Subject: Guided pneumatic cylinder for our rental assembly stations

We rent out small assembly stations. Users change the tools weekly, bolt the actuators on in any position and seldom service them. We need a compact double-acting guided pneumatic cylinder that pushes, lifts and clamps without letting the tool turn. We would take 5,000 a year.

The stroke is 40 mm. At 6 bar it must work against 85 N going out and 64 N coming back, at up to 0.8 m/s. It carries a tool weighing 82 N, with its centre of mass 50 mm ahead of the tool face, across the stroke. Each end must absorb 0.15 J, stroke after stroke. Our planners also use static limits, one at a time, about the guide's centre: 830 N sideways, 19.09 N m in roll, and 11.2 N m in pitch or yaw. Please match them.

Air is filtered to ISO 8573-1 class 7:4:4, without oil, at 2 to 10 bar. Surroundings are -5 to 60 °C. Retracted, everything must fit within 75 mm wide, 36 mm high and 120 mm long, and weigh under 750 g.

It must fit what we already own:

- Base: four screws on 23 x 20 mm, M4 from above or M5 from below, with 9 mm centring sleeves.
- Rear plate: M5 on the corners of a 58 x 24 mm rectangle; three are enough. Two 5 mm centring sleeves stand 24.4 mm apart at its mid-height. We can drill this plate to clear moving parts.
- Tool face: four M5 threads on 23 x 20 mm, with 7 mm centring sleeves.
- Air: two M5 connections on the left side, seen from the rear.
- Position: our magnetic proximity switches drop into slots on top, 5.3 mm wide at the mouth, 6.5 mm inside and 5 mm deep. We use two per unit.

**Design reasoning**

**What fits between the mounting screws**

I start with the bore. A 12 mm piston has 113 mm², which gives 68 N at 6 bar, short of the 85 N wanted. A 16 mm piston has 201 mm² and gives 121 N. With an 8 mm rod it keeps 151 mm² for the return, or 91 N. A 20 mm bore fails for another reason. The customer's base screws stand 23 mm apart, so a 4.3 mm clearance hole for M4 comes within 9.35 mm of the centre line, and a 10 mm radius would cut into it. The bore is 16 mm.

The tool must not turn. A single non-round piston rod would be the smallest answer, but 19.09 N m at a 4 mm radius is 4.8 kN of edge load. I put a round guide rod on each side of the cylinder instead and join all three rods with a yoke plate.

The guide's worst running load is the 82 N tool at full stroke. Each guide rod runs in two bushings whose centres are 27 mm apart, and the load then acts 116 mm ahead of the front centre. Each rod carries 41 N, so the front bushing sees 41 × (116 + 27) / 27 = 217 N and the rear one 41 × 116 / 27 = 176 N. Over both rods that is 786 N of bearing load. Plain bushings with a friction coefficient of 0.1 would take 79 N of the 121 N thrust, and the 85 N duty would be lost. Ball bushings take a few newtons. I choose the compact 10 x 17 x 26 mm size, rated 320 N static and 416 N dynamic.

The guide rods stand 46 mm apart. That leaves 0.85 mm between a 17 mm bushing seat and the M4 hole beside it. At 44 mm the two would break into each other. Outside the seats 2 mm of wall remains, which makes the block 67 mm wide.

Along the stroke, each end needs 9.5 mm for its cap and 4 mm for a bumper. With an 11 mm piston and 40 mm of travel, the housing is 78 mm long. The guide rods stand 17 mm out behind it when retracted. At full stroke their tails are 1 mm behind the rear bushings, so every ball row stays on its shaft. The price is two clearance holes in the customer's rear plate.

**The block and its air ways**

The switch slots have hooked lips and run the full length, so the housing is an extrusion in aluminium 6063-T6. At 5,000 a year it uses about 400 m of profile, and the slots and the bottom relief come without milling. The cylinder is honed and the whole block anodised. The piston's axis sits 17.4 mm up, 1.4 mm above the guides, which leaves about 1.7 mm between bore and slot and brings the magnet close to the switches.

The air connections are on the left, where a guide bore lies between them and the cylinder. A 2 mm drilling from the left face falls at 9° over the guide bore and ends at the foot of a top port. A second 2 mm drilling runs from that port down to a crescent cut in the cap's seat. The top port is then plugged. At 0.8 m/s the air in these drillings moves at 201 × 0.8 / 3.14 = 51 m/s. At 6 bar each bend or mouth then costs about ½ × 8.3 × 51² = 10,800 Pa, or 0.11 bar, so some force is lost at full speed. The rear side port takes the place of the upper left mounting thread, so I use the three corners that the customer allows.

From each end the bore narrows from 17 to 16.5 to 16 mm. An O-ring on its cap is 17 mm across, so it passes the circlip groove without being pressed into it, and it only seals in the 16.5 mm seat. The air way opens in that same wider seat, clear of the running piston seal. The caps are turned in 6061-T6 and held by 17 x 1 mm circlips.

**Stopping 0.15 J**

Air cushions would need needles and extra length. A moulded TPU ring, 98 Shore A, does the work in 2 mm. I estimate its stiffness at 700 N/mm. At 10 bar it must take 150 N mm plus the work of 201 N of thrust, so ½ × 700 × x² = 150 + 201x, and x = 1.0 mm. The peak force is 700 N. At 60 °C I expect about 1.7 mm, still short of metal. Four slots in its face let air reach the whole piston from the first moment.

The piston is turned in 6061-T6. It carries a two-way Z-profile seal, a slit acetal wear ring and a ring magnet. Its M5 thread is blind, so air cannot pass the seal through it. A small retainer carries the rod's clamping force past the brittle magnet.

**Three parallel rods**

Three rods fixed rigidly in one plate would bind on any error of spacing. The guide rods therefore locate the yoke, and the piston rod floats. Its 7 mm flats lie in a 7.4 mm slot, and its M5 screw has 0.25 mm of clearance all round. That screw is tightened last, to 4.5 N m with the yoke retracted. 4.5 / (0.2 × 0.005) gives 4.5 kN of clamp, well over the 700 N impact.

The guide rods are hardened, chromed shafting, since balls would mark soft steel. Each has two ground flats that key it in the yoke while its screw gets 8 N m, or 8 kN. The screw head then presses on 33 mm² at about 240 MPa. That is too close to yield for common aluminium bar, so the yoke is steel C45, milled from flat bar and zinc plated. The piston rod is stainless 303, ground for its seal.

**Assembly and service**

The bushings are pressed in from the front, with a loose spacer between each pair. The front cap follows with its bush, rod seal, O-ring and bumper, then its circlip. Piston and rod slide in from the rear, and the rear cap closes the bore. The yoke comes next with its guide rods loose, so that they find their bushings before they are tightened. The top ports are plugged last. Grease is meant to last for life; an endurance run on unoiled air has still to show that for it, the seals and the bushings. A worn seal is reached by removing the yoke and the circlips. No cable or hose moves with the yoke.

**Verdicts**

- Stroke 40 mm: met.
- 85 N out and 64 N back at 6 bar: 121 and 91 N, less about 10 N of seal drag and a few newtons in the guide. Met at low speed; at 0.8 m/s, with the losses in the air ways, to be tested.
- 0.8 m/s: running light, the moving parts weigh about 0.29 kg, so ½ × 0.29 × 0.8² = 0.09 J, inside the limit; reaching that speed through the air ways is to be tested. Missed with the full tool: 8.7 kg and 0.15 J allow only 0.19 m/s at the ends. The station must throttle it to that or add a shock absorber; which of them suits the customer is still open.
- 82 N tool: met, 217 N on the worst bushing against 320 N, and 41 × 0.058 = 2.4 N m on each guide rod's screwed end, which starts to gape at about 13 N m.
- Any position: with the yoke pointing down, the tool and moving parts weigh 85 N, and at 6 bar the return has 91 N less 10 N of drag. Missed there: the station must supply 7 bar, which gives 106 N, or carry a lighter tool. Can the customer do either?
- 11.2 N m in pitch or yaw: met, 207 N per bushing and 5.6 N m per rod joint, against the same 13 N m, as a pure moment. If one force on the tool face makes it, the worst case is 284 N when retracted, with 142 × 53 / 27 = 279 N on each front bushing against 320 N.
- 830 N sideways: the bushings hold it at 208 N each, but the yoke joints don't. Each rod carries 415 N, which puts 415 × 0.0315 = 13 N m on its screwed end retracted and 30 N m at full stroke. The joint starts to gape at about 8 kN × 1.6 mm = 13 N m. Missed at full stroke and marginal retracted. Each guide rod must sit deeper and tighter in a thicker yoke, whose seat then shares the bending; the depth has to be worked out for 30 N m, and costs length, mass and the play by which the rods find their bushings.
- 19.09 N m in roll: missed. It pushes the guide rods opposite ways with 19.09 / 0.046 = 415 N each. The yoke holds their ends square, so this force acts about 6 mm ahead of the front bushing's centre, and I estimate 415 × (27 + 6) / 27 = 507 N on that bushing even when retracted, against 320 N. Larger bushings and rods have to be worked out for full stroke, where the force acts about 25 mm ahead and the load is 415 × (27 + 25) / 27 = 799 N, within 75 mm of width and 750 g. If none fit, can the planners accept a lower roll limit?
- 0.15 J at each end: to be tested, above all at 60 °C.
- 2 to 10 bar: 2 bar gives 30 N on the return against about 10 N of seal drag; to be tested. At 10 bar the cylinder's thinnest wall, about 1.4 mm, sees 1 × 8.25 / 1.4 = 6 MPa, where 6063-T6 yields at about 170 MPa. Met.
- -5 to 60 °C and unoiled air: to be tested.
- Size: 67 x 32 x 108.4 mm with the tool sleeves in place. Met as modelled, with 11.6 mm of length left; to be checked again with the thicker yoke and the larger bushings.
- Mass: 641 g. Met as modelled; whether the thicker yoke and the larger rods and bushings keep within the 109 g left is to be checked.
- Base, rear plate, tool face, air and switch slots: met. Base and tool face have their holes on 23 x 20 mm, with 9 and 7 mm sleeve seats; the rear has three M5 on 58 x 24 mm and 5 mm recesses 24.4 mm apart; two M5 ports are on the left; the slots measure 5.3, 6.5 and 5 mm. Switching through the wall is to be tested.

Two hazards stay open until the customer confirms the safeguards. There is no brake, so a vertical load sinks when the air is vented. For such use the station must have a pilot-operated check valve with a hand vent at each side port, and since trapped air leaks, the load must also be propped before anyone reaches under it or opens a vent. The model that follows doesn't have the new yoke seats and bushings, and both hold up its release. The gap behind the yoke closes to 2 mm, so the station must guard fingers.

design.py (build123d, millimetres) builds the pieces and their assembly, and ends with product, the parts list, where each made piece names the folder of its shop programs. Its other words: bodies: what moves as one, the first standing still; joins: how the copies of a body hold; joints: a tree, each at 0 in the pose drawn; loose: taken away before the rest moves; flexible: thin and springy; stops: copies that meet at the end of a range; order: each copy with the way it comes from, and how far; show: about six seconds of the product at work; stands: false if it is held, hung or bolted down; mounted: what a wall, door or bench holds; yearly: how many are made in a year; spec: the ratings, loads, sizes and flows of such a product; drives: what moves each axis; tools: tool points with their payload; tolerances: datums, sizes and fits that matter, by piece.

FILE: design.py
"""Guided pneumatic cylinder: bore 16, stroke 40, ball-bushing guide. It stands retracted.

x runs across the rods, y along the stroke from the housing's rear face, z up from its bottom face.
"""
from math import cos, pi, radians, sin, tan

from build123d import *


# Ratings
BORE, STROKE = 16, 40
WORKING_BAR, MOST_BAR = 6, 10
SPEED = 800
PAYLOAD_N, PAYLOAD_AHEAD = 82, 50
SIDE_N, ROLL_NM, PITCH_NM = 830, 19.09, 11.2

# M5 (ISO 262) is the only thread
M5, M5_PITCH, M5_CORE, M5_CLEAR, M5_SINK = 5, 0.8, 4.2, 5.5, 5.5
DRILL_POINT = 118
LEAD_ANGLE = 30  # lead-ins for seals and press fits
EDGE = 0.3

# Housing: the extruded section
HOUSING_W, HOUSING_H, HOUSING_L = 67, 32, 78
CORNER = 1
RELIEF_W, RELIEF_FLOOR_W, RELIEF_DEPTH = 12.2, 11.4, 0.6
SLOT_PITCH, SLOT_MOUTH, SLOT_W, SLOT_DEPTH, SLOT_LIP = 8, 5.3, 6.5, 5, 1.6  # for type 8 proximity switches
SLOT_RADII = (0.3, 0.2, 0.3, 0.6)  # mouth, under the lip, roof, floor
GUIDE_PITCH, GUIDE_Z, GUIDE_OPENING = 46, 16, 15
PISTON_Z = 17.4

# Housing: seats
# The cylinder narrows in two steps from each end, so that no seal touches a circlip groove or an air way on its way in
CLIP_BORE, CLIP_BORE_LEAD = 17, 0.3
CLIP_BORE_DEPTH = 4.8
CAP_SEAT, CAP_SEAT_DEPTH = 16.5, 13  # the cap's O-ring seals here, and the air way opens here, clear of the piston seal
CAP_DEPTH = 9.5  # from each end face to the inner face of its cap, which the air holds on the circlip
CAP_PLAY = 0.25  # a cap goes this much further in, to a cone, so that the circlip always enters
CLIP_GROOVE_D, CLIP_GROOVE_W = 17.8, 1.1  # DIN 472, bore 17
REAR_CLIP_DEPTH = 2.4
FRONT_CLIP_DEPTH = 1.4
BUSHING_SEAT, BUSHING_SEAT_DEPTH, BUSHING_SEAT_LEAD = 17, 54, 0.4  # J7, bored from the front

# Housing: mounting
END_HOLE_PITCH = (58, 24)
END_THREAD, END_DRILLED = 10, 14
RECESS_PITCH, RECESS_D, RECESS_DEPTH = 24.4, 5, 1.5  # H9, for centring sleeves, depth
MOUNT_PITCH, MOUNT_FROM_FRONT = (23, 20), 22
MOUNT_BORE = 7.5  # for ISO 4762 M4
MOUNT_BORE_DEPTH, MOUNT_CLEAR = 6, 4.3  # ISO 273 fine for M4, and the core of the M5 below
MOUNT_THREAD = 11  # M5 from below
CENTRING_D, CENTRING_DEPTH = 9, 2.1  # H7, for centring sleeves

# Housing: air ways
PORT_X, PORT_FROM_END = -12.4, 11.5
PORT_THREAD = 6.2  # M5 ports to ISO 16030: 5 of full thread, then the tap's short lead, which stops a plug short of the air way
TOP_DRILLED = 8.5
SIDE_PORT_Z, SIDE_DRILLED = 27, 7.4
AIRWAY_D, AIRWAY_PAST = 2, 2  # the drilling from the top runs this far past the piston's axis
AIRWAY_SLOPE, AIRWAY_WALL = 9, 0.8  # the drilling from the side falls over the bushing seat and ends under the plug
CRESCENT_D, CRESCENT_W = 14, 2.5  # joins the drilling from the top to the cap's seat

# Circlip, DIN 472 17 x 1, as fitted
CLIP_T, CLIP_INSIDE, CLIP_GAP = 1, 13.5, 4.2
LUG_R, LUG_ANGLE = 5.2, 46
EYE_D, EYE_R, EYE_ANGLE = 1.7, 7, 33

# Both caps
COLLAR_D, CAP_D = CLIP_BORE - 0.1, CAP_SEAT - 0.05
ORING_BORE, ORING_CORD = 14, 1.3  # squeezed 19%; on its cap it is no wider than the circlip's bore
ORING_GROOVE_D, ORING_GROOVE_W, ORING_AT = 14.4, 1.8, 2.2
NOSE_D, NOSE_L, BARB_D, BARB_L = 11.8, 2, 12.5, 0.8  # the bumper snaps over the barb
NOSE_BORE = 10
HUB_ROOM = 6.4  # depth of that bore in the rear cap
REAR_FLANGE = CAP_DEPTH - REAR_CLIP_DEPTH - CLIP_T
FRONT_FLANGE = CAP_DEPTH - FRONT_CLIP_DEPTH - CLIP_T
BOSS_D, BOSS_H, BOSS_FILLET = 6, 2.8, 0.4

# Front cap, rod bush and rod seal
ROD_NOMINAL = 8
BUSH_L, BUSH_PRESS = 4, 0.04
ROD_PASSAGE = 8.5
SEAL_GROOVE_D, SEAL_GROOVE_W, SEAL_LIP_BORE, SEAL_LIP_L = 11.5, 3.2, 10.1, 0.8  # for a rod seal and wiper 8 x 11.5 x 4
ROD_SEAL_H, ROD_SEAL_SQUEEZE, ROD_SEAL_LIP, ROD_SEAL_CUP, ROD_SEAL_RELIEF = 2.8, 0.25, 0.65, 1.6, 0.1
WIPER_H, WIPER_ROOT, WIPER_TIP, WIPER_GRIP = 1.2, 9.8, 0.5, 0.15

# Bumper: TPU, 98 Shore A, 700 N/mm. It stands 2 above the cap's nose;
# 0.15 J on top of the thrust at 10 bar take 1.0 of that, and 1.7 at 60 C
BUMPER_D, BUMPER_H, BUMPER_FOOT, BUMPER_DRAFT = 15.5, 4, NOSE_L - BARB_L - 0.1, 1
BUMPER_SLOTS, BUMPER_SLOT_W, BUMPER_SLOT_DEPTH = 4, 2, 1

# Piston, magnet and their rings
PISTON_D = BORE - 0.3
PISTON_L = HOUSING_L - 2 * (CAP_DEPTH + BUMPER_H) - STROKE
HUB_D, HUB_L, HUB_FLATS = 9, 6.2, 8
PISTON_THREAD, PISTON_DRILLED = 9.3, 10.6  # blind, so that no air passes the seal by the thread
PISTON_GROOVE_D, PISTON_GROOVE_W, PISTON_GROOVE_AT = 9, 2.5, 2.4  # for a Z-profile piston seal 16 x 9 x 2.1; the land behind it strikes the bumper
WEAR_GROOVE_D, WEAR_GROOVE_W, WEAR_GROOVE_AT = 14, 3.15, 6.5
WEAR_RING_D, WEAR_RING_W, WEAR_RING_SLIT = BORE - 0.06, 3, 0.8
POCKET_D, POCKET_DEPTH = 12.1, 4.5
MAGNET_D, MAGNET_BORE, MAGNET_L = 12, 8, 3
RETAINER_D, RETAINER_T, RETAINER_HUB, RETAINER_BORE = POCKET_D - 0.05, 1.3, MAGNET_BORE - 0.1, 6
PISTON_SEAL_W, PISTON_SEAL_SQUEEZE, PISTON_SEAL_STRETCH = 2.1, 0.15, 0.1  # 16.4 across on the piston; 14 N on the bore
PISTON_SEAL_WEB, PISTON_SEAL_KNEE = 1, 0.6

# Yoke plate
YOKE_H, YOKE_T, YOKE_GAP = 30, 10, 2
YOKE_W = 65
ROD_SEAT_DEPTH = 2
GUIDE_SEAT, GUIDE_SEAT_FLATS, GUIDE_SEAT_CORNER = 10.02, 9.3, 1.6  # the arcs centre a guide rod, the flats keep it from turning
ROD_POCKET_W, ROD_POCKET_RUN = 7.4, 4  # a slot in which the piston rod floats, but can't turn, until its screw is tight
HEAD_BORE, HEAD_BORE_DEPTH = 10, 5.3
SLEEVE_D, SLEEVE_BORE, SLEEVE_L, SLEEVE_SEAT_DEPTH, SLEEVE_PLAY = 7, 5.3, 3, 1.6, 0.02  # H8/f7

# Rods
GUIDE_D, GUIDE_TAIL, GUIDE_LEAD = 10, 17, 0.5  # h6
ROD_D = ROD_NOMINAL - 0.04
ROD_LEAD, ROD_FLATS, GUIDE_FLATS, FLATS_L = 0.4, 7, 9, 2.5
RAMP_ANGLE = 20  # the piston rod's flats run out so, to lift the lips of its seal
PILOT_D, PILOT_L, SPIGOT_L = RETAINER_BORE - 0.04, 3, 12.5
THREAD_RELIEF_D, THREAD_RELIEF_W, THREAD_CHAMFER = 3.8, 1.6, 0.6
ROD_THREAD, ROD_DRILLED = 11, 14

# Ball bushings, 10 x 17 x 26, and their spacers, DIN 988 11 x 17 x 1
BUSHING_L, BUSHING_PRESS, BUSHING_PLAY, BUSHING_LEAD = 26, 0.04, 0.03, 0.5
BUSHING_CAGE, BUSHING_MOUTH, BUSHING_END_RING = 10.6, 11.3, 2.5
BALL_ROWS, BALL_ROW_W = 4, 3
BUSHING_BODY, RACE_PLATE_W, RACE_PLATE_L = 16.6, 6, 17
SPACER_D, SPACER_BORE, SPACER_T = 16.9, 11, 1

# Screws: ISO 4762 M5 x 12 and ISO 4026 M5 x 5
SCREW_L, SCREW_HEAD_D, SCREW_HEAD_H, SCREW_KEY, SCREW_SOCKET = 12, 8.5, 5, 4, 2.75
PLUG_L, PLUG_KEY, PLUG_SOCKET = 5, 2.5, 2

# Places that follow from the sizes
GUIDE_XS = (-GUIDE_PITCH / 2, GUIDE_PITCH / 2)
PORT_YS = (PORT_FROM_END, HOUSING_L - PORT_FROM_END)
# No hole at the upper left, where the rear air way passes
END_HOLES = [(i * END_HOLE_PITCH[0] / 2, GUIDE_Z + k * END_HOLE_PITCH[1] / 2) for i, k in ((-1, -1), (1, -1), (1, 1))]
RECESSES = [(i * RECESS_PITCH / 2, GUIDE_Z) for i in (-1, 1)]
MOUNT_HOLES = [(i * MOUNT_PITCH[0] / 2, HOUSING_L - MOUNT_FROM_FRONT - k * MOUNT_PITCH[1]) for i, k in ((-1, 0), (1, 0), (1, 1), (-1, 1))]
YOKE_HOLES = [(i * MOUNT_PITCH[0] / 2, k * MOUNT_PITCH[1] / 2) for i, k in ((-1, 1), (1, 1), (1, -1), (-1, -1))]
YOKE_GUIDES = [(x, 0) for x in GUIDE_XS]
YOKE_CENTRE = (0, PISTON_Z - GUIDE_Z)
AIRWAY_DOWN = HOUSING_H - PISTON_Z + AIRWAY_PAST
AIRWAY_ACROSS = HOUSING_W / 2 + PORT_X - AIRWAY_D / 2
AIRWAY_Z = (GUIDE_Z + (BUSHING_SEAT / 2 + AIRWAY_WALL + AIRWAY_D / 2) / cos(radians(AIRWAY_SLOPE))
            + (HOUSING_W - GUIDE_PITCH) / 2 * tan(radians(AIRWAY_SLOPE)))  # at the left face
CRESCENT_X = PORT_X + CRESCENT_D / 2
BUSHING_Y = HOUSING_L - BUSHING_SEAT_DEPTH
PISTON_Y = CAP_DEPTH + BUMPER_H
YOKE_Y = HOUSING_L + YOKE_GAP
YOKE_FACE_Y = YOKE_Y + YOKE_T
ROD_END_Y = YOKE_Y + ROD_SEAT_DEPTH
GUIDE_L = GUIDE_TAIL + ROD_END_Y
ROD_L = ROD_END_Y - PISTON_Y - PISTON_L
RAMP_L = (ROD_D - ROD_FLATS) / 2 / tan(radians(RAMP_ANGLE))
SEAL_GROOVE_Z = -FRONT_FLANGE + SEAL_LIP_L


def lead(rise):
    """Length of a lead-in cone that rises so much a side."""
    return rise / tan(radians(LEAD_ANGLE))


def point(d):
    """Length of a drill's point."""
    return d / 2 / tan(radians(DRILL_POINT / 2))


def half_section(*corners):
    """A half section about Z, from corners (diameter, z)."""
    with BuildSketch(Plane.XZ) as section:
        Polygon(*[(d / 2, z) for d, z in corners], align=None)
    return section.sketch


def band(inside, outside, z, width):
    """The half section of a ring or groove."""
    return half_section((inside, z), (outside, z), (outside, z + width), (inside, z + width))


def cutter(*corners):
    """What a hole takes away under a face at z = 0, from corners (diameter, depth)."""
    last_d, last_depth = corners[-1]
    flat_floor = [(0, -last_depth)] if last_d else []
    with BuildPart() as hole:
        revolve(half_section((0, 0), *[(d, -depth) for d, depth in corners], *flat_floor), Axis.Z)
    return hole.part


def tapped(thread, drilled):
    """A blind, countersunk M5 hole."""
    return cutter((M5_SINK, 0), (M5, (M5_SINK - M5) / 2), (M5, thread), (M5_CORE, thread), (M5_CORE, drilled), (0, drilled + point(M5_CORE)))


def airway(depth):
    return cutter((AIRWAY_D, 0), (AIRWAY_D, depth), (0, depth + point(AIRWAY_D)))


def seat(d, depth):
    """A flat-bottomed seat with a chamfered mouth."""
    return cutter((d + 2 * EDGE, 0), (d, EDGE), (d, depth))


def cap_seat(clip_depth):
    """Lead-in, circlip groove, the cone that leads the O-ring in and stops the cap, its seat, and the cone that leads the piston seal in."""
    clip_end = clip_depth + CLIP_GROOVE_W
    return cutter((CLIP_BORE + 2 * CLIP_BORE_LEAD, 0), (CLIP_BORE, lead(CLIP_BORE_LEAD)),
                  (CLIP_BORE, clip_depth), (CLIP_GROOVE_D, clip_depth), (CLIP_GROOVE_D, clip_end), (CLIP_BORE, clip_end),
                  (CLIP_BORE, CLIP_BORE_DEPTH), (CAP_SEAT, CLIP_BORE_DEPTH + lead((CLIP_BORE - CAP_SEAT) / 2)),
                  (CAP_SEAT, CAP_SEAT_DEPTH), (BORE, CAP_SEAT_DEPTH + lead((CAP_SEAT - BORE) / 2)))


def facing_rear(x, y, z):
    return Location((x, y, z), (90, 0, 0))


def facing_front(x, y, z):
    return Location((x, y, z), (-90, 0, 0))


def facing_left(x, y, z, rise=0):
    return Location((x, y, z), (0, rise - 90, 0))


def facing_down(x, y, z):
    return Location((x, y, z), (180, 0, 0))


def housing_outline():
    """Corners (x, z, radius) of the extruded section, with its bottom relief and two sensor slots."""
    side, top = HOUSING_W / 2, HOUSING_H
    wall = list(zip((SLOT_MOUTH / 2, SLOT_MOUTH / 2, SLOT_W / 2, SLOT_W / 2), (top, top - SLOT_LIP, top - SLOT_LIP, top - SLOT_DEPTH), SLOT_RADII))
    right = [(RELIEF_FLOOR_W / 2, RELIEF_DEPTH, 0), (RELIEF_W / 2, 0, 0), (side - CORNER, 0, 0), (side, CORNER, 0), (side, top - CORNER, 0), (side - CORNER, top, 0)]
    right += [(SLOT_PITCH / 2 + x, z, r) for x, z, r in wall] + [(SLOT_PITCH / 2 - x, z, r) for x, z, r in reversed(wall)]
    return right + [(-x, z, r) for x, z, r in reversed(right)]


def make_housing():
    with BuildPart() as housing:
        with BuildSketch(Plane.XZ) as section:
            Polygon(*[(x, z) for x, z, r in housing_outline()], align=None)
            for x, z, r in housing_outline():
                if r:
                    fillet(section.vertices().sort_by_distance((x, z, 0))[0], r)
            with Locations((0, PISTON_Z)):
                Circle(BORE / 2, mode=Mode.SUBTRACT)
            with Locations([(x, GUIDE_Z) for x in GUIDE_XS]):
                Circle(GUIDE_OPENING / 2, mode=Mode.SUBTRACT)
        extrude(amount=HOUSING_L, dir=(0, 1, 0))
        # Seats of the caps and the ball bushings
        rear_seat, front_seat = cap_seat(REAR_CLIP_DEPTH), cap_seat(FRONT_CLIP_DEPTH)
        bushing_seat = cutter((BUSHING_SEAT + 2 * BUSHING_SEAT_LEAD, 0), (BUSHING_SEAT, lead(BUSHING_SEAT_LEAD)), (BUSHING_SEAT, BUSHING_SEAT_DEPTH))
        with Locations(facing_rear(0, 0, PISTON_Z)):
            add(rear_seat, mode=Mode.SUBTRACT)
        with Locations(facing_front(0, HOUSING_L, PISTON_Z)):
            add(front_seat, mode=Mode.SUBTRACT)
        with Locations([facing_front(x, HOUSING_L, GUIDE_Z) for x in GUIDE_XS]):
            add(bushing_seat, mode=Mode.SUBTRACT)
        # Mounting on the rear face
        end_hole = tapped(END_THREAD, END_DRILLED)
        with Locations([facing_rear(x, 0, z) for x, z in END_HOLES]):
            add(end_hole, mode=Mode.SUBTRACT)
        with Locations([facing_rear(x, 0, z) for x, z in RECESSES]):
            Hole(RECESS_D / 2, RECESS_DEPTH)
        # Mounting with M4 from above or M5 from below
        centring = seat(CENTRING_D, CENTRING_DEPTH)
        with Locations([(x, y, HOUSING_H) for x, y in MOUNT_HOLES]):
            CounterBoreHole(MOUNT_CLEAR / 2, MOUNT_BORE / 2, MOUNT_BORE_DEPTH)
        with Locations([facing_down(x, y, 0) for x, y in MOUNT_HOLES]):
            add(centring, mode=Mode.SUBTRACT)
            Hole(M5 / 2, MOUNT_THREAD)
        # Each chamber: a side port, over the guide bore to the foot of the top port, down to a crescent in the cap's seat
        top_port, side_port = tapped(PORT_THREAD, TOP_DRILLED), tapped(PORT_THREAD, SIDE_DRILLED)
        down, across = airway(AIRWAY_DOWN), airway(AIRWAY_ACROSS)
        with Locations([(PORT_X, y, HOUSING_H) for y in PORT_YS]):
            add(top_port, mode=Mode.SUBTRACT)
            add(down, mode=Mode.SUBTRACT)
        with Locations([facing_left(-HOUSING_W / 2, y, SIDE_PORT_Z) for y in PORT_YS]):
            add(side_port, mode=Mode.SUBTRACT)
        with Locations([facing_left(-HOUSING_W / 2, y, AIRWAY_Z, AIRWAY_SLOPE) for y in PORT_YS]):
            add(across, mode=Mode.SUBTRACT)
        with BuildSketch(*[Plane.XZ.offset(-y) for y in PORT_YS]):
            with Locations((CRESCENT_X / 2, PISTON_Z)):
                SlotCenterToCenter(-CRESCENT_X, CRESCENT_D)
        extrude(amount=CRESCENT_W / 2, both=True, mode=Mode.SUBTRACT)
    return housing.part


def cap_outline(flange):
    """The outside of a cap from its nose to its outer face; z = 0 is the face under the bumper."""
    barb = (BARB_D - NOSE_D) / 2
    collar = CAP_DEPTH + CAP_PLAY - CLIP_BORE_DEPTH - lead((CLIP_BORE - COLLAR_D) / 2)
    return [(NOSE_D, NOSE_L), (BARB_D, NOSE_L - lead(barb)), (BARB_D, NOSE_L - BARB_L), (NOSE_D, NOSE_L - BARB_L), (NOSE_D, 0),
            (CAP_D - 2 * EDGE, 0), (CAP_D, -lead(EDGE)), (CAP_D, lead((COLLAR_D - CAP_D) / 2) - collar), (COLLAR_D, -collar), (COLLAR_D, -flange)]


def oring_groove():
    return band(ORING_GROOVE_D, CAP_SEAT, -ORING_AT - ORING_GROOVE_W / 2, ORING_GROOVE_W)


def make_rear_cap():
    with BuildPart() as cap:
        revolve(half_section((0, NOSE_L), *cap_outline(REAR_FLANGE), (0, -REAR_FLANGE)), Axis.Z)
        revolve(oring_groove(), Axis.Z, mode=Mode.SUBTRACT)
        # The boss by which the cap is set and pulled
        with Locations((0, 0, -REAR_FLANGE)):
            Cylinder(BOSS_D / 2, BOSS_H, align=(Align.CENTER, Align.CENTER, Align.MAX))
        chamfer(cap.edges().group_by(Axis.Z)[0], EDGE)
        fillet(cap.edges().filter_by(GeomType.CIRCLE).filter_by_position(Axis.Z, -REAR_FLANGE - EDGE, -REAR_FLANGE + EDGE).sort_by(SortBy.RADIUS)[0], BOSS_FILLET)
        # Room for the piston's hub
        with Locations((0, 0, NOSE_L)):
            Hole(NOSE_BORE / 2, HUB_ROOM)
    return cap.part


def make_front_cap():
    with BuildPart() as cap:
        revolve(half_section((0, NOSE_L), *cap_outline(FRONT_FLANGE), (0, -FRONT_FLANGE)), Axis.Z)
        revolve(oring_groove(), Axis.Z, mode=Mode.SUBTRACT)
        with Locations((0, 0, NOSE_L)):
            CounterBoreHole(ROD_PASSAGE / 2, NOSE_BORE / 2, BUSH_L)
        chamfer(cap.edges().group_by(Axis.Z)[-1].sort_by(SortBy.RADIUS)[0], EDGE)
        # The rod seal snaps in behind a lip
        revolve(band(0, SEAL_GROOVE_D, SEAL_GROOVE_Z, SEAL_GROOVE_W), Axis.Z, mode=Mode.SUBTRACT)
        with Locations(facing_down(0, 0, -FRONT_FLANGE)):
            CounterSinkHole(SEAL_LIP_BORE / 2, SEAL_LIP_BORE / 2 + EDGE, SEAL_LIP_L, 90)
    return cap.part


def make_circlip():
    lug = radians(LUG_ANGLE)
    with BuildPart() as clip:
        with BuildSketch():
            Circle(CLIP_GROOVE_D / 2)
            Polygon((0, 0), (CLIP_GROOVE_D * sin(lug), CLIP_GROOVE_D * cos(lug)), (-CLIP_GROOVE_D * sin(lug), CLIP_GROOVE_D * cos(lug)), align=None, mode=Mode.INTERSECT)
            Circle(LUG_R, mode=Mode.SUBTRACT)
        extrude(amount=CLIP_T)
        revolve(band(CLIP_INSIDE, CLIP_GROOVE_D, 0, CLIP_T), Axis.Z)
        with BuildSketch():
            Rectangle(CLIP_GAP, CLIP_GROOVE_D, align=(Align.CENTER, Align.MIN))
            with PolarLocations(EYE_R, 2, 90 - EYE_ANGLE, 2 * EYE_ANGLE, endpoint=True):
                Circle(EYE_D / 2)
        extrude(amount=CLIP_T, mode=Mode.SUBTRACT)
    return clip.part


def make_cap_oring():
    with BuildPart() as ring:
        Torus((ORING_BORE + ORING_CORD) / 2, ORING_CORD / 2)
    return ring.part


def make_rod_bush():
    with BuildPart() as bush:
        revolve(band(ROD_NOMINAL, NOSE_BORE + BUSH_PRESS, 0, BUSH_L), Axis.Z)
        chamfer(bush.edges().filter_by(GeomType.CIRCLE), EDGE)
    return bush.part


def make_rod_seal():
    """A U-cup that opens toward the pressure at z = 0, with a wiper lip on its back. Drawn free."""
    inner_lip, outer_lip = ROD_NOMINAL - 2 * ROD_SEAL_SQUEEZE, SEAL_GROOVE_D + 2 * ROD_SEAL_SQUEEZE
    inner_heel, outer_heel = ROD_NOMINAL + 2 * ROD_SEAL_RELIEF, SEAL_GROOVE_D - 2 * ROD_SEAL_RELIEF
    wiper, top = ROD_NOMINAL - 2 * WIPER_GRIP, ROD_SEAL_H + WIPER_H
    with BuildPart() as seal:
        revolve(half_section((inner_lip, 0), (outer_lip, 0), (outer_heel, ROD_SEAL_H), (WIPER_ROOT, ROD_SEAL_H),
                             (wiper + 2 * WIPER_TIP, top), (wiper, top), (inner_heel, ROD_SEAL_H)), Axis.Z)
        revolve(half_section((inner_lip + 2 * ROD_SEAL_LIP, 0), (outer_lip - 2 * ROD_SEAL_LIP, 0),
                             (SEAL_GROOVE_D - 2 * ROD_SEAL_LIP, ROD_SEAL_CUP), (ROD_NOMINAL + 2 * ROD_SEAL_LIP, ROD_SEAL_CUP)), Axis.Z, mode=Mode.SUBTRACT)
    return seal.part


def make_bumper():
    """Its foot lies behind the cap's barb; the slots let air reach the whole face of the piston."""
    with BuildPart() as bumper:
        revolve(half_section((NOSE_D, 0), (BUMPER_D, 0), (BUMPER_D - 2 * BUMPER_H * tan(radians(BUMPER_DRAFT)), BUMPER_H), (NOSE_D, BUMPER_H)), Axis.Z)
        with Locations((0, 0, BUMPER_H)):
            Hole(BARB_D / 2, BUMPER_H - BUMPER_FOOT)
        with BuildSketch(Plane.XY.offset(BUMPER_H)):
            with PolarLocations(BUMPER_D / 2, BUMPER_SLOTS):
                Rectangle(BUMPER_D / 2, BUMPER_SLOT_W)
        extrude(amount=-BUMPER_SLOT_DEPTH, mode=Mode.SUBTRACT)
    return bumper.part


def make_piston():
    """z = 0 is the rear face."""
    with BuildPart() as piston:
        revolve(half_section((0, -HUB_L), (HUB_D - 2 * EDGE, -HUB_L), (HUB_D, EDGE - HUB_L), (HUB_D, 0), (PISTON_D - 2 * EDGE, 0), (PISTON_D, EDGE),
                             (PISTON_D, PISTON_L - EDGE), (PISTON_D - 2 * EDGE, PISTON_L), (0, PISTON_L)), Axis.Z)
        revolve(band(PISTON_GROOVE_D, BORE, PISTON_GROOVE_AT, PISTON_GROOVE_W), Axis.Z, mode=Mode.SUBTRACT)
        revolve(band(WEAR_GROOVE_D, BORE, WEAR_GROOVE_AT, WEAR_GROOVE_W), Axis.Z, mode=Mode.SUBTRACT)
        pocket, hole = seat(POCKET_D, POCKET_DEPTH), tapped(PISTON_THREAD, PISTON_DRILLED)
        with Locations((0, 0, PISTON_L)):
            add(pocket, mode=Mode.SUBTRACT)
        with Locations((0, 0, PISTON_L - POCKET_DEPTH)):
            add(hole, mode=Mode.SUBTRACT)
        # Spanner flats
        with Locations([(i * (HUB_FLATS + HUB_D) / 2, 0, -HUB_L / 2) for i in (-1, 1)]):
            Box(HUB_D, HUB_D, HUB_L, mode=Mode.SUBTRACT)
    return piston.part


def make_magnet_retainer():
    """The rod's shoulder clamps it on the floor of the piston's pocket; the magnet lies free of that force."""
    under = POCKET_DEPTH - RETAINER_T
    with BuildPart() as retainer:
        revolve(half_section((RETAINER_BORE, 0), (RETAINER_HUB - 2 * EDGE, 0), (RETAINER_HUB, EDGE), (RETAINER_HUB, under), (RETAINER_D - 2 * EDGE, under),
                             (RETAINER_D, under + EDGE), (RETAINER_D, POCKET_DEPTH), (RETAINER_BORE, POCKET_DEPTH)), Axis.Z)
        chamfer(retainer.edges().group_by(Axis.Z)[-1].sort_by(SortBy.RADIUS)[0], EDGE)
    return retainer.part


def make_magnet_ring():
    with BuildPart() as magnet:
        revolve(band(MAGNET_BORE, MAGNET_D, 0, MAGNET_L), Axis.Z)
        chamfer(magnet.edges().filter_by(GeomType.CIRCLE), EDGE)
    return magnet.part


def make_piston_seal():
    """A two-way seal: a Z-shaped web with round ends, which bends where a solid ring would be squeezed. Drawn free, about z = 0."""
    inner = PISTON_GROOVE_D / 2 - PISTON_SEAL_STRETCH + PISTON_SEAL_WEB / 2
    outer = BORE / 2 + PISTON_SEAL_SQUEEZE - PISTON_SEAL_WEB / 2
    swing = (PISTON_SEAL_W - PISTON_SEAL_WEB) / 2
    with BuildPart() as seal:
        with BuildSketch(Plane.XZ):
            with BuildLine():
                Polyline((inner, 0), (inner + PISTON_SEAL_KNEE, swing), (outer - PISTON_SEAL_KNEE, -swing), (outer, 0))
                offset(amount=PISTON_SEAL_WEB / 2)
            make_face()
        revolve(axis=Axis.Z)
    return seal.part


def make_wear_ring():
    with BuildPart() as ring:
        revolve(band(WEAR_GROOVE_D, WEAR_RING_D, 0, WEAR_RING_W), Axis.Z)
        with Locations(Location((0, -BORE / 2, WEAR_RING_W / 2), (0, 45, 0))):
            Box(WEAR_RING_SLIT, BORE / 2, BORE, mode=Mode.SUBTRACT)
    return ring.part


def make_piston_rod():
    """z = 0 is the shoulder. The spigot points to -z, and is locked in the piston with compound."""
    relief_end = -PILOT_L - THREAD_RELIEF_W
    with BuildPart() as rod:
        revolve(half_section((0, -SPIGOT_L), (M5 - 2 * THREAD_CHAMFER, -SPIGOT_L), (M5, THREAD_CHAMFER - SPIGOT_L), (M5, relief_end),
                             (THREAD_RELIEF_D, relief_end), (THREAD_RELIEF_D, -PILOT_L), (PILOT_D - 2 * EDGE, -PILOT_L), (PILOT_D, EDGE - PILOT_L), (PILOT_D, 0),
                             (ROD_D, 0), (ROD_D, ROD_L - lead(ROD_LEAD)), (ROD_D - 2 * ROD_LEAD, ROD_L), (0, ROD_L)), Axis.Z)
        hole = tapped(ROD_THREAD, ROD_DRILLED)
        with Locations((0, 0, ROD_L)):
            add(hole, mode=Mode.SUBTRACT)
        # The flats take a spanner while the piston goes on, then key the rod in the yoke; their ramps end 2.2 outside the wiper
        with BuildSketch(Plane.XZ):
            Polygon((ROD_FLATS / 2, ROD_L), (ROD_FLATS / 2, ROD_L - FLATS_L), (ROD_D - ROD_FLATS / 2, ROD_L - FLATS_L - 2 * RAMP_L), (ROD_D - ROD_FLATS / 2, ROD_L), align=None)
            mirror(about=Plane.YZ)
        extrude(amount=ROD_D / 2, both=True, mode=Mode.SUBTRACT)
    return rod.part


def make_guide_rod():
    """z = 0 is the tail."""
    with BuildPart() as rod:
        revolve(half_section((0, 0), (GUIDE_D - 2 * GUIDE_LEAD, 0), (GUIDE_D, lead(GUIDE_LEAD)), (GUIDE_D, GUIDE_L), (0, GUIDE_L)), Axis.Z)
        chamfer(rod.edges().group_by(Axis.Z)[-1], EDGE)
        hole = tapped(ROD_THREAD, ROD_DRILLED)
        with Locations((0, 0, GUIDE_L)):
            add(hole, mode=Mode.SUBTRACT)
        # The flats key the rod in the yoke while its screw is tightened; they never reach a bushing
        with Locations([(i * (GUIDE_FLATS + GUIDE_D) / 2, 0, GUIDE_L - FLATS_L / 2) for i in (-1, 1)]):
            Box(GUIDE_D, GUIDE_D, FLATS_L, mode=Mode.SUBTRACT)
    return rod.part


def make_ball_bushing():
    with BuildPart() as bushing:
        revolve(band(GUIDE_D + BUSHING_PLAY, BUSHING_SEAT + BUSHING_PRESS, 0, BUSHING_L), Axis.Z)
        chamfer(bushing.edges().filter_by(GeomType.CIRCLE).group_by(SortBy.RADIUS)[-1], BUSHING_LEAD)
        # The end rings and a steel race plate over each row stand proud of the plastic body
        revolve(band(BUSHING_BODY, BUSHING_SEAT + 1, BUSHING_END_RING, BUSHING_L - 2 * BUSHING_END_RING), Axis.Z, mode=Mode.SUBTRACT)
        with BuildSketch(Plane.XY.offset((BUSHING_L - RACE_PLATE_L) / 2)):
            with PolarLocations(BUSHING_SEAT / 2, BALL_ROWS):
                Rectangle(BALL_ROW_W, RACE_PLATE_W)
            Circle((BUSHING_SEAT + BUSHING_PRESS) / 2, mode=Mode.INTERSECT)
        extrude(amount=RACE_PLATE_L)
        with Locations(facing_down(0, 0, 0), Location((0, 0, BUSHING_L))):
            Hole(BUSHING_MOUTH / 2, BUSHING_END_RING / 2)
        with BuildSketch(Plane.XY.offset(BUSHING_END_RING)):
            Circle(BUSHING_CAGE / 2)
            with PolarLocations(GUIDE_D / 2, BALL_ROWS):
                Rectangle(BALL_ROW_W, BALL_ROW_W, mode=Mode.SUBTRACT)
        extrude(amount=BUSHING_L - 2 * BUSHING_END_RING, mode=Mode.SUBTRACT)
    return bushing.part


def make_bushing_spacer():
    with BuildPart() as spacer:
        revolve(band(SPACER_BORE, SPACER_D, 0, SPACER_T), Axis.Z)
    return spacer.part


def make_yoke_plate():
    """The origin lies on the rear face, midway between the guide rods."""
    with BuildPart() as yoke:
        with BuildSketch(Plane.XZ) as outline:
            Rectangle(YOKE_W, YOKE_H)
            chamfer(outline.vertices(), CORNER)
        extrude(amount=YOKE_T, dir=(0, 1, 0))
        # Seats of the three rods
        with BuildSketch(Plane.XZ) as seats:
            with Locations(YOKE_GUIDES):
                Circle(GUIDE_SEAT / 2)
                Rectangle(GUIDE_SEAT_FLATS, YOKE_H, mode=Mode.INTERSECT)
            fillet(seats.vertices().filter_by(lambda corner: abs(corner.Y) > EDGE), GUIDE_SEAT_CORNER)
            with Locations(YOKE_CENTRE):
                SlotCenterToCenter(ROD_POCKET_RUN, ROD_POCKET_W, rotation=90)
        extrude(amount=ROD_SEAT_DEPTH, dir=(0, 1, 0), mode=Mode.SUBTRACT)
        chamfer([edge for mouth in yoke.faces().sort_by(Axis.Y)[0].inner_wires() for edge in mouth.edges()], EDGE)
        with Locations([facing_front(x, YOKE_T, z) for x, z in (*YOKE_GUIDES, YOKE_CENTRE)]):
            CounterBoreHole(M5_CLEAR / 2, HEAD_BORE / 2, HEAD_BORE_DEPTH)
        # The tool face: the same hole pattern as under the housing
        sleeve_seat = seat(SLEEVE_D, SLEEVE_SEAT_DEPTH)
        with Locations([facing_front(x, YOKE_T, z) for x, z in YOKE_HOLES]):
            add(sleeve_seat, mode=Mode.SUBTRACT)
            Hole(M5 / 2)
    return yoke.part


def make_centring_sleeve():
    with BuildPart() as sleeve:
        revolve(band(SLEEVE_BORE, SLEEVE_D - SLEEVE_PLAY, 0, SLEEVE_L), Axis.Z)
        chamfer(sleeve.edges().filter_by(GeomType.CIRCLE).group_by(SortBy.RADIUS)[-1], EDGE)
    return sleeve.part


def make_yoke_screw():
    with BuildPart() as screw:
        revolve(half_section((0, -SCREW_L), (M5 - 2 * THREAD_CHAMFER, -SCREW_L), (M5, THREAD_CHAMFER - SCREW_L), (M5, 0), (SCREW_HEAD_D, 0),
                             (SCREW_HEAD_D, SCREW_HEAD_H), (0, SCREW_HEAD_H)), Axis.Z)
        chamfer(screw.edges().group_by(Axis.Z)[-1], EDGE)
        with BuildSketch(Plane.XY.offset(SCREW_HEAD_H)):
            RegularPolygon(SCREW_KEY / 2, 6, major_radius=False)
        extrude(amount=-SCREW_SOCKET, mode=Mode.SUBTRACT)
    return screw.part


def make_port_plug():
    with BuildPart() as plug:
        revolve(half_section((0, -PLUG_L), (M5 - 2 * THREAD_CHAMFER, -PLUG_L), (M5, THREAD_CHAMFER - PLUG_L), (M5, 0), (0, 0)), Axis.Z)
        chamfer(plug.edges().group_by(Axis.Z)[-1], EDGE)
        with BuildSketch():
            RegularPolygon(PLUG_KEY / 2, 6, major_radius=False)
        extrude(amount=-PLUG_SOCKET, mode=Mode.SUBTRACT)
    return plug.part

if __name__ == "__main__":
    circlip, oring, bumper = make_circlip(), make_cap_oring(), make_bumper()
    bushing, spacer, guide_rod = make_ball_bushing(), make_bushing_spacer(), make_guide_rod()
    screw, plug, sleeve = make_yoke_screw(), make_port_plug(), make_centring_sleeve()
    front_cap_y = HOUSING_L - CAP_DEPTH
    pocket_y = PISTON_Y + PISTON_L - POCKET_DEPTH
    assembly = Compound(children=[
        Location() * make_housing(),  # Housing-1
        facing_front(0, CAP_DEPTH, PISTON_Z) * make_rear_cap(),  # Rear cap-1
        facing_rear(0, front_cap_y, PISTON_Z) * make_front_cap(),  # Front cap-1
        facing_rear(0, REAR_CLIP_DEPTH + CLIP_T, PISTON_Z) * circlip,  # Circlip-1
        facing_rear(0, HOUSING_L - FRONT_CLIP_DEPTH, PISTON_Z) * circlip,  # Circlip-2
        facing_front(0, CAP_DEPTH - ORING_AT, PISTON_Z) * oring,  # Cap O-ring-1
        facing_rear(0, front_cap_y + ORING_AT, PISTON_Z) * oring,  # Cap O-ring-2
        facing_front(0, CAP_DEPTH, PISTON_Z) * bumper,  # Bumper-1
        facing_rear(0, front_cap_y, PISTON_Z) * bumper,  # Bumper-2
        facing_front(0, front_cap_y - NOSE_L, PISTON_Z) * make_rod_bush(),  # Rod bush-1
        facing_front(0, front_cap_y - SEAL_GROOVE_Z - ROD_SEAL_H, PISTON_Z) * make_rod_seal(),  # Rod seal-1
        *[facing_front(x, BUSHING_Y + k * (BUSHING_L + SPACER_T), GUIDE_Z) * bushing for k in (0, 1) for x in GUIDE_XS],  # Ball bushing
        *[facing_front(x, BUSHING_Y + BUSHING_L, GUIDE_Z) * spacer for x in GUIDE_XS],  # Bushing spacer
        *[Location((PORT_X, y, HOUSING_H)) * plug for y in PORT_YS],  # Port plug, thread sealant
        facing_front(0, PISTON_Y, PISTON_Z) * make_piston(),  # Piston-1
        facing_front(0, PISTON_Y + PISTON_GROOVE_AT + PISTON_GROOVE_W / 2, PISTON_Z) * make_piston_seal(),  # Piston seal-1
        facing_front(0, PISTON_Y + WEAR_GROOVE_AT + (WEAR_GROOVE_W - WEAR_RING_W) / 2, PISTON_Z) * make_wear_ring(),  # Wear ring-1
        facing_front(0, pocket_y, PISTON_Z) * make_magnet_ring(),  # Magnet ring-1
        facing_front(0, pocket_y, PISTON_Z) * make_magnet_retainer(),  # Magnet retainer-1
        facing_front(0, PISTON_Y + PISTON_L, PISTON_Z) * make_piston_rod(),  # Piston rod-1
        *[facing_front(x, -GUIDE_TAIL, GUIDE_Z) * guide_rod for x in GUIDE_XS],  # Guide rod
        Location((0, YOKE_Y, GUIDE_Z)) * make_yoke_plate(),  # Yoke plate-1
        *[facing_front(x, YOKE_FACE_Y - HEAD_BORE_DEPTH, GUIDE_Z + z) * screw for x, z in (*YOKE_GUIDES, YOKE_CENTRE)],  # Yoke screw, thread lock
        *[facing_front(x, YOKE_FACE_Y - SLEEVE_SEAT_DEPTH, GUIDE_Z + z) * sleeve for x, z in YOKE_HOLES[::2]],  # Centring sleeve
    ])

FRONT, REAR, UP, DOWN = [0, 1, 0], [0, -1, 0], [0, 0, 1], [0, 0, -1]
PISTON_AREA = pi / 4 * BORE ** 2
THRUST, MOST_THRUST = round(PISTON_AREA * WORKING_BAR / 10), round(PISTON_AREA * MOST_BAR / 10)
TOOL_POINT = [0, YOKE_FACE_Y, GUIDE_Z]
GUIDE_CENTRE_Y = BUSHING_Y + BUSHING_L + SPACER_T / 2
SCREWS = [f"Yoke screw, thread lock-{k}" for k in (1, 2, 3)]


def m5(male, start, end):
    return {"male": male, "d": M5, "pitch": M5_PITCH, "from": start, "to": end}


def put(copies, way, travel):
    return {"put": copies, "from": way, "travel": travel}


def fit(d, at, size, **more):
    return {"at": list(at), "d": d, "size": size, **more}


def turned(d, z, size, **more):
    return fit(d, (0, 0, z), size, **more)


def placed(at, place):
    return {"at": list(at), "place": place}


def cap_fits(flange):
    return [turned(CAP_D, -1, "h8"), turned(COLLAR_D, EDGE - flange, "h10"), turned(ORING_GROOVE_D, -ORING_AT, "h9", ra=1.6),
            turned(BARB_D, NOSE_L - BARB_L + 0.1, "h11"), placed((BUMPER_D / 2, 0, 0), 0.05), placed((BUMPER_D / 2, 0, -flange), 0.05)]


# Supply: air at 2 to 10 bar from an outside 5/2 valve, filtered to ISO 8573-1 class 7:4:4; it needn't be oiled.
# The unit is greased for life with an NLGI 1 pneumatic grease that suits NBR. The seals then drag about 10 N at breakaway,
# of the 30 N that 2 bar give on the way back.
# The rear side port extends the yoke, the front one retracts it.
# The unit has no electric part: proximity switches for the two slots are accessories, worked by the piston's magnet.
# The gap between yoke and housing closes to 2: the machine that carries the unit guards it.
product = {
    "name": "Guided pneumatic cylinder",
    "yearly": 5000,
    "pieces": {
        "Housing": {"folder": "housing", "material": "aluminium 6063-T6", "finish": "anodised aluminium"},
        "Rear cap": {"folder": "rear_cap", "material": "aluminium 6061-T6", "finish": "anodised aluminium"},
        "Front cap": {"folder": "front_cap", "material": "aluminium 6061-T6", "finish": "anodised aluminium"},
        "Piston": {"folder": "piston", "material": "aluminium 6061-T6", "finish": "aluminium",
                   "threads": [m5(False, [0, 0, PISTON_L - POCKET_DEPTH], [0, 0, PISTON_L - POCKET_DEPTH - PISTON_THREAD])]},
        "Magnet retainer": {"folder": "magnet_retainer", "material": "aluminium 6061-T6", "finish": "aluminium"},
        "Piston rod": {"folder": "piston_rod", "material": "stainless steel 303", "finish": "stainless steel",
                       "threads": [m5(True, [0, 0, -PILOT_L - THREAD_RELIEF_W], [0, 0, -SPIGOT_L]), m5(False, [0, 0, ROD_L], [0, 0, ROD_L - ROD_THREAD])]},
        "Guide rod": {"folder": "guide_rod", "material": "hardened shaft steel", "finish": "chrome"},
        "Yoke plate": {"folder": "yoke_plate", "material": "steel C45", "finish": "zinc steel"},
        "Bumper": {"folder": "bumper", "material": "TPU", "finish": "black rubber"},
        "Piston seal": {"bought": "pneumatic piston seal, Z profile, 16x9x2.1, NBR 75", "material": "rubber NBR", "finish": "black rubber"},
        "Rod seal": {"bought": "pneumatic rod seal and wiper 8x11.5x4, NBR 80", "material": "rubber NBR", "finish": "black rubber"},
        "Circlip": {"bought": "internal circlip DIN 472 17x1", "material": "spring steel", "finish": "zinc steel", "flexible": True},
        "Cap O-ring": {"bought": f"ORING {ORING_BORE}x{ORING_CORD}", "material": "rubber NBR", "finish": "black rubber"},
        "Rod bush": {"bought": "plain bearing bush 8x10x4, oiled sintered bronze", "material": "sintered bronze", "finish": "bronze"},
        "Ball bushing": {"bought": "compact linear ball bushing 10x17x26, 416 N dynamic, 320 N static", "finish": "black plastic", "grams": 8.4},
        "Bushing spacer": {"bought": "shim ring DIN 988 11x17x1", "material": "steel DC01", "finish": "steel"},
        "Wear ring": {"bought": "slit piston guide ring 16x14x3", "material": "acetal (POM)", "finish": "white plastic", "flexible": True},
        "Magnet ring": {"bought": "bonded NdFeB ring magnet 12x8x3, magnetised axially", "finish": "dark grey plastic", "grams": 1.1},
        "Yoke screw, thread lock": {"bought": f"ISO4762 M5x{SCREW_L}", "finish": "zinc steel"},
        "Port plug, thread sealant": {"bought": f"ISO4026 M5x{PLUG_L}", "finish": "steel"},
        "Centring sleeve": {"bought": "centring sleeve 7x5.3x3", "material": "stainless steel 303", "finish": "stainless steel"},
    },
    "bodies": {
        "housing": ["Housing-1"],
        "yoke": ["Yoke plate-1", "Guide rod-1", "Guide rod-2", "Piston rod-1", "Piston-1", "Piston seal-1", "Wear ring-1", "Magnet ring-1",
                 "Magnet retainer-1", *SCREWS],
        "upper sleeve": ["Centring sleeve-1"],
        "lower sleeve": ["Centring sleeve-2"],
    },
    # The piston's thread is locked with compound, and its seal and the O-rings are stretched into their grooves
    "joins": [
        # A bushing's oversize lies in its plastic end rings; its race plates only rest on the seat
        *[[f"Ball bushing-{k}", "Housing-1", "press"] for k in (1, 2, 3, 4)],
        *[[f"Circlip-{k}", "Housing-1", "snap"] for k in (1, 2)],
        ["Rod bush-1", "Front cap-1", "press"],
        ["Rod seal-1", "Front cap-1", "snap"],
        ["Bumper-1", "Rear cap-1", "snap"],
        ["Bumper-2", "Front cap-1", "snap"],
        ["Wear ring-1", "Piston-1", "snap"],
    ],
    "joints": [
        {"name": "stroke", "type": "slide", "on": "housing", "moves": "yoke", "at": [0, YOKE_Y, PISTON_Z], "axis": FRONT, "range": [0, STROKE]},
        # No axes: the centring sleeves only stick in their seats until a tool is bolted on
        *[{"name": sleeve, "type": "slide", "on": "yoke", "moves": sleeve, "at": [x, YOKE_FACE_Y, GUIDE_Z + z], "axis": FRONT, "range": [0, SLEEVE_L], "loose": True}
          for sleeve, (x, z) in zip(("upper sleeve", "lower sleeve"), YOKE_HOLES[::2])],
    ],
    # At 6 bar the piston sinks about 0.2 into a bumper, beyond either end of the range
    "stops": [{"joint": "stroke", "at": 0, "between": ["Piston-1", "Bumper-1"]}, {"joint": "stroke", "at": STROKE, "between": ["Piston-1", "Bumper-2"]}],
    # Rated is 6 bar and peak 10 bar, both going out; coming back the rod takes a quarter of the area, leaving 91 and 151 N
    "drives": [{"joint": "stroke", "by": ["Housing-1", "Piston-1"], "rated": THRUST, "peak": MOST_THRUST, "speed": SPEED, "brake": False}],
    # The payload is the guide's rated side load, 50 ahead of the yoke; with it aboard, 0.15 J at the ends allows 0.19 m/s
    "tools": [{"on": "Yoke plate-1", "at": TOOL_POINT, "payload_kg": round(PAYLOAD_N / 9.81, 1)}],
    "order": [
        {"put": ["Housing-1"]},  # washed, and its air ways blown through
        # Grease the ball rows of each bushing
        put(["Ball bushing-1", "Ball bushing-2"], FRONT, 60),
        put(["Bushing spacer-1", "Bushing spacer-2"], FRONT, 35),
        put(["Ball bushing-3", "Ball bushing-4"], FRONT, 35),
        {"group": "front cap", "steps": [
            {"put": ["Front cap-1"]},
            put(["Rod bush-1"], REAR, 10),
            put(["Rod seal-1"], FRONT, 10),  # greased between its lips
            put(["Cap O-ring-2"], REAR, 12),  # greased
            put(["Bumper-2"], REAR, 10)]},
        put(["@front cap"], FRONT, 20),
        put(["Circlip-2"], FRONT, 10),
        {"group": "piston", "steps": [
            {"put": ["Piston-1"]},
            put(["Magnet ring-1"], FRONT, 10),
            put(["Magnet retainer-1"], FRONT, 10),
            put(["Wear ring-1"], FRONT, 12),
            put(["Piston seal-1"], REAR, 12),  # its groove filled with grease
            put(["Piston rod-1"], FRONT, 20)]},  # 1.5 N m
        # Grease the bore, the wear ring and the piston rod
        put(["@piston"], REAR, 90),
        {"group": "rear cap", "steps": [
            {"put": ["Rear cap-1"]},
            put(["Cap O-ring-1"], FRONT, 12),  # greased
            put(["Bumper-1"], FRONT, 10)]},
        put(["@rear cap"], REAR, 20),
        put(["Circlip-1"], REAR, 10),
        {"group": "yoke", "steps": [
            {"put": ["Yoke plate-1"]},
            put(["Guide rod-1", "Guide rod-2"], REAR, 10),
            put(SCREWS[:2], FRONT, 25)]},
        # The guide rods' screws, class 10.9, stay loose until the rods are in the bushings, and then get 8 N m
        put(["@yoke"], FRONT, 105),
        put(SCREWS[2:], FRONT, 25),  # 4.5 N m, with the yoke retracted
        put(["Centring sleeve-1", "Centring sleeve-2"], FRONT, 10),
        put(["Port plug, thread sealant-1", "Port plug, thread sealant-2"], UP, 10),  # set flush with the top face; the sealant locks them
    ],
    "show": [
        {"move": {"stroke": STROKE}, "seconds": 1.5}, {"move": {"stroke": STROKE}, "seconds": 0.5},
        {"move": {"stroke": 0}, "seconds": 1.5}, {"move": {"stroke": 0}, "seconds": 0.5},
        {"move": {"stroke": STROKE}, "seconds": 0.6}, {"move": {"stroke": STROKE}, "seconds": 0.6},
        {"move": {"stroke": 0}, "seconds": 0.8},
    ],
    # Sizes hold after anodising or plating
    "tolerances": {
        "Housing": {"general": "ISO 2768-mK", "datums": [[HOUSING_W / 3, HOUSING_L / 4, 0], [0, HOUSING_L, GUIDE_Z / 4], [HOUSING_W / 2, HOUSING_L / 2, GUIDE_Z]],
                    "features": [fit(BORE, (0, HOUSING_L / 2, PISTON_Z), "H8", position=0.05, ra=0.4),
                                 *[fit(BUSHING_SEAT, (x, GUIDE_CENTRE_Y, GUIDE_Z), [-0.008, 0.01], position=0.02) for x in GUIDE_XS],
                                 fit(CAP_SEAT, (0, CAP_DEPTH - ORING_AT, PISTON_Z), "H8", ra=0.8),
                                 fit(CAP_SEAT, (0, HOUSING_L - CAP_DEPTH + ORING_AT, PISTON_Z), "H8", position=0.05, ra=0.8),
                                 *[fit(CLIP_GROOVE_D, (0, y, PISTON_Z), "H11") for y in (REAR_CLIP_DEPTH + CLIP_T / 2, HOUSING_L - FRONT_CLIP_DEPTH - CLIP_T / 2)],
                                 *[placed(((CLIP_BORE + CLIP_GROOVE_D) / 4, y, PISTON_Z), 0.04) for depth in (0, CLIP_GROOVE_W)
                                   for y in (REAR_CLIP_DEPTH + depth, HOUSING_L - FRONT_CLIP_DEPTH - depth)],
                                 *[fit(CENTRING_D, (x, y, CENTRING_DEPTH / 2), "H7", position=0.02) for x, y in MOUNT_HOLES],
                                 *[fit(RECESS_D, (x, RECESS_DEPTH / 2, z), "H9", position=0.03) for x, z in RECESSES]]},
        "Yoke plate": {"general": "ISO 2768-mK",
                       "features": [*[fit(GUIDE_SEAT, (x, ROD_SEAT_DEPTH / 2, z), "H9", position=0.04) for x, z in YOKE_GUIDES],
                                    *[placed((x + GUIDE_SEAT_FLATS / 2 * i, ROD_SEAT_DEPTH / 2, z), 0.05) for x, z in YOKE_GUIDES for i in (-1, 1)],
                                    *[placed((x, ROD_SEAT_DEPTH, z + GUIDE_SEAT / 3), 0.05) for x, z in YOKE_GUIDES],
                                    *[fit(SLEEVE_D, (x, YOKE_T - SLEEVE_SEAT_DEPTH / 2, z), "H8", position=0.03) for x, z in YOKE_HOLES]]},
        "Rear cap": {"general": "ISO 2768-fH", "features": cap_fits(REAR_FLANGE)},
        "Front cap": {"general": "ISO 2768-fH",
                      "features": [*cap_fits(FRONT_FLANGE), turned(NOSE_BORE, NOSE_L - BUSH_L / 2, "H7", position=0.02),
                                   turned(SEAL_GROOVE_D, SEAL_GROOVE_Z + SEAL_GROOVE_W / 2, "H10", ra=1.6), turned(SEAL_LIP_BORE, SEAL_GROOVE_Z - EDGE, "H11")]},
        "Piston": {"general": "ISO 2768-fH",
                   "features": [turned(PISTON_D, PISTON_GROOVE_AT / 2, "h10"), turned(PISTON_GROOVE_D, PISTON_GROOVE_AT + PISTON_GROOVE_W / 2, "h9", ra=1.6),
                                turned(WEAR_GROOVE_D, WEAR_GROOVE_AT + WEAR_GROOVE_W / 2, "h8"), turned(POCKET_D, PISTON_L - POCKET_DEPTH / 2, "H9")]},
        "Magnet retainer": {"general": "ISO 2768-fH",
                            "features": [turned(RETAINER_D, POCKET_DEPTH - RETAINER_T / 2, "h9"), turned(RETAINER_HUB, MAGNET_L / 2, "h10"),
                                         turned(RETAINER_BORE, POCKET_DEPTH / 2, "H7")]},
        "Guide rod": {"features": [turned(GUIDE_D, GUIDE_L / 2, "h6", ra=0.4), *[placed((i * GUIDE_FLATS / 2, 0, GUIDE_L - FLATS_L / 2), 0.05) for i in (-1, 1)]]},
        "Piston rod": {"general": "ISO 2768-fH", "features": [turned(ROD_D, ROD_L / 2, "h7", ra=0.2), turned(PILOT_D, -PILOT_L / 2, "h8")]},
    },
    "stands": False,
    "mounted": ["Housing-1"],
    "spec": {
        "grams": 641,
        # Without the loose centring sleeves, which stand 1.4 proud of the yoke
        "size": [HOUSING_W, GUIDE_TAIL + YOKE_FACE_Y, HOUSING_H],
        "celsius": [-5, 60],
        "mates": [["Housing-1", "M5"], ["Yoke plate-1", "M5"]],
        "work": [{"drive": "stroke", "by": "fluid", "out": "stroke", "travel": STROKE, "newtons": round(0.7 * THRUST), "rated": THRUST}],
        # The pitch limit allows 284 N on the yoke's face as it stands, and 141 N at full stroke
        "loads": [{"on": "Yoke plate-1", "newtons": PAYLOAD_N, "way": DOWN, "at": [0, YOKE_FACE_Y + PAYLOAD_AHEAD, GUIDE_Z]},
                  {"on": "Yoke plate-1", "newtons": SIDE_N, "way": DOWN, "at": [0, GUIDE_CENTRE_Y, GUIDE_Z]},
                  {"on": "Yoke plate-1", "newtons": round(1000 * PITCH_NM / (YOKE_FACE_Y - GUIDE_CENTRE_Y)), "way": DOWN, "at": TOOL_POINT},
                  {"on": "Yoke plate-1", "newtons": round(1000 * ROLL_NM / YOKE_W), "way": DOWN, "at": [YOKE_W, GUIDE_CENTRE_Y, GUIDE_Z]},
                  {"on": "Yoke plate-1", "newtons": MOST_THRUST, "way": REAR, "at": TOOL_POINT},
                  {"in": "Housing-1", "bar": MOST_BAR}],
        # Each way ends in its chamber, and the air leaves by the port that it came in by
        "flows": [{"of": "air", "bar": MOST_BAR, "in": [-HOUSING_W / 2 + 1, PORT_YS[0], SIDE_PORT_Z], "out": [0, CAP_DEPTH + NOSE_L - HUB_ROOM + 0.7, PISTON_Z], "bore": 1.5},
                  {"of": "air", "bar": MOST_BAR, "in": [-HOUSING_W / 2 + 1, PORT_YS[1], SIDE_PORT_Z], "out": [0, HOUSING_L / 2, PISTON_Z + 6], "bore": 1.5}],
    },
}
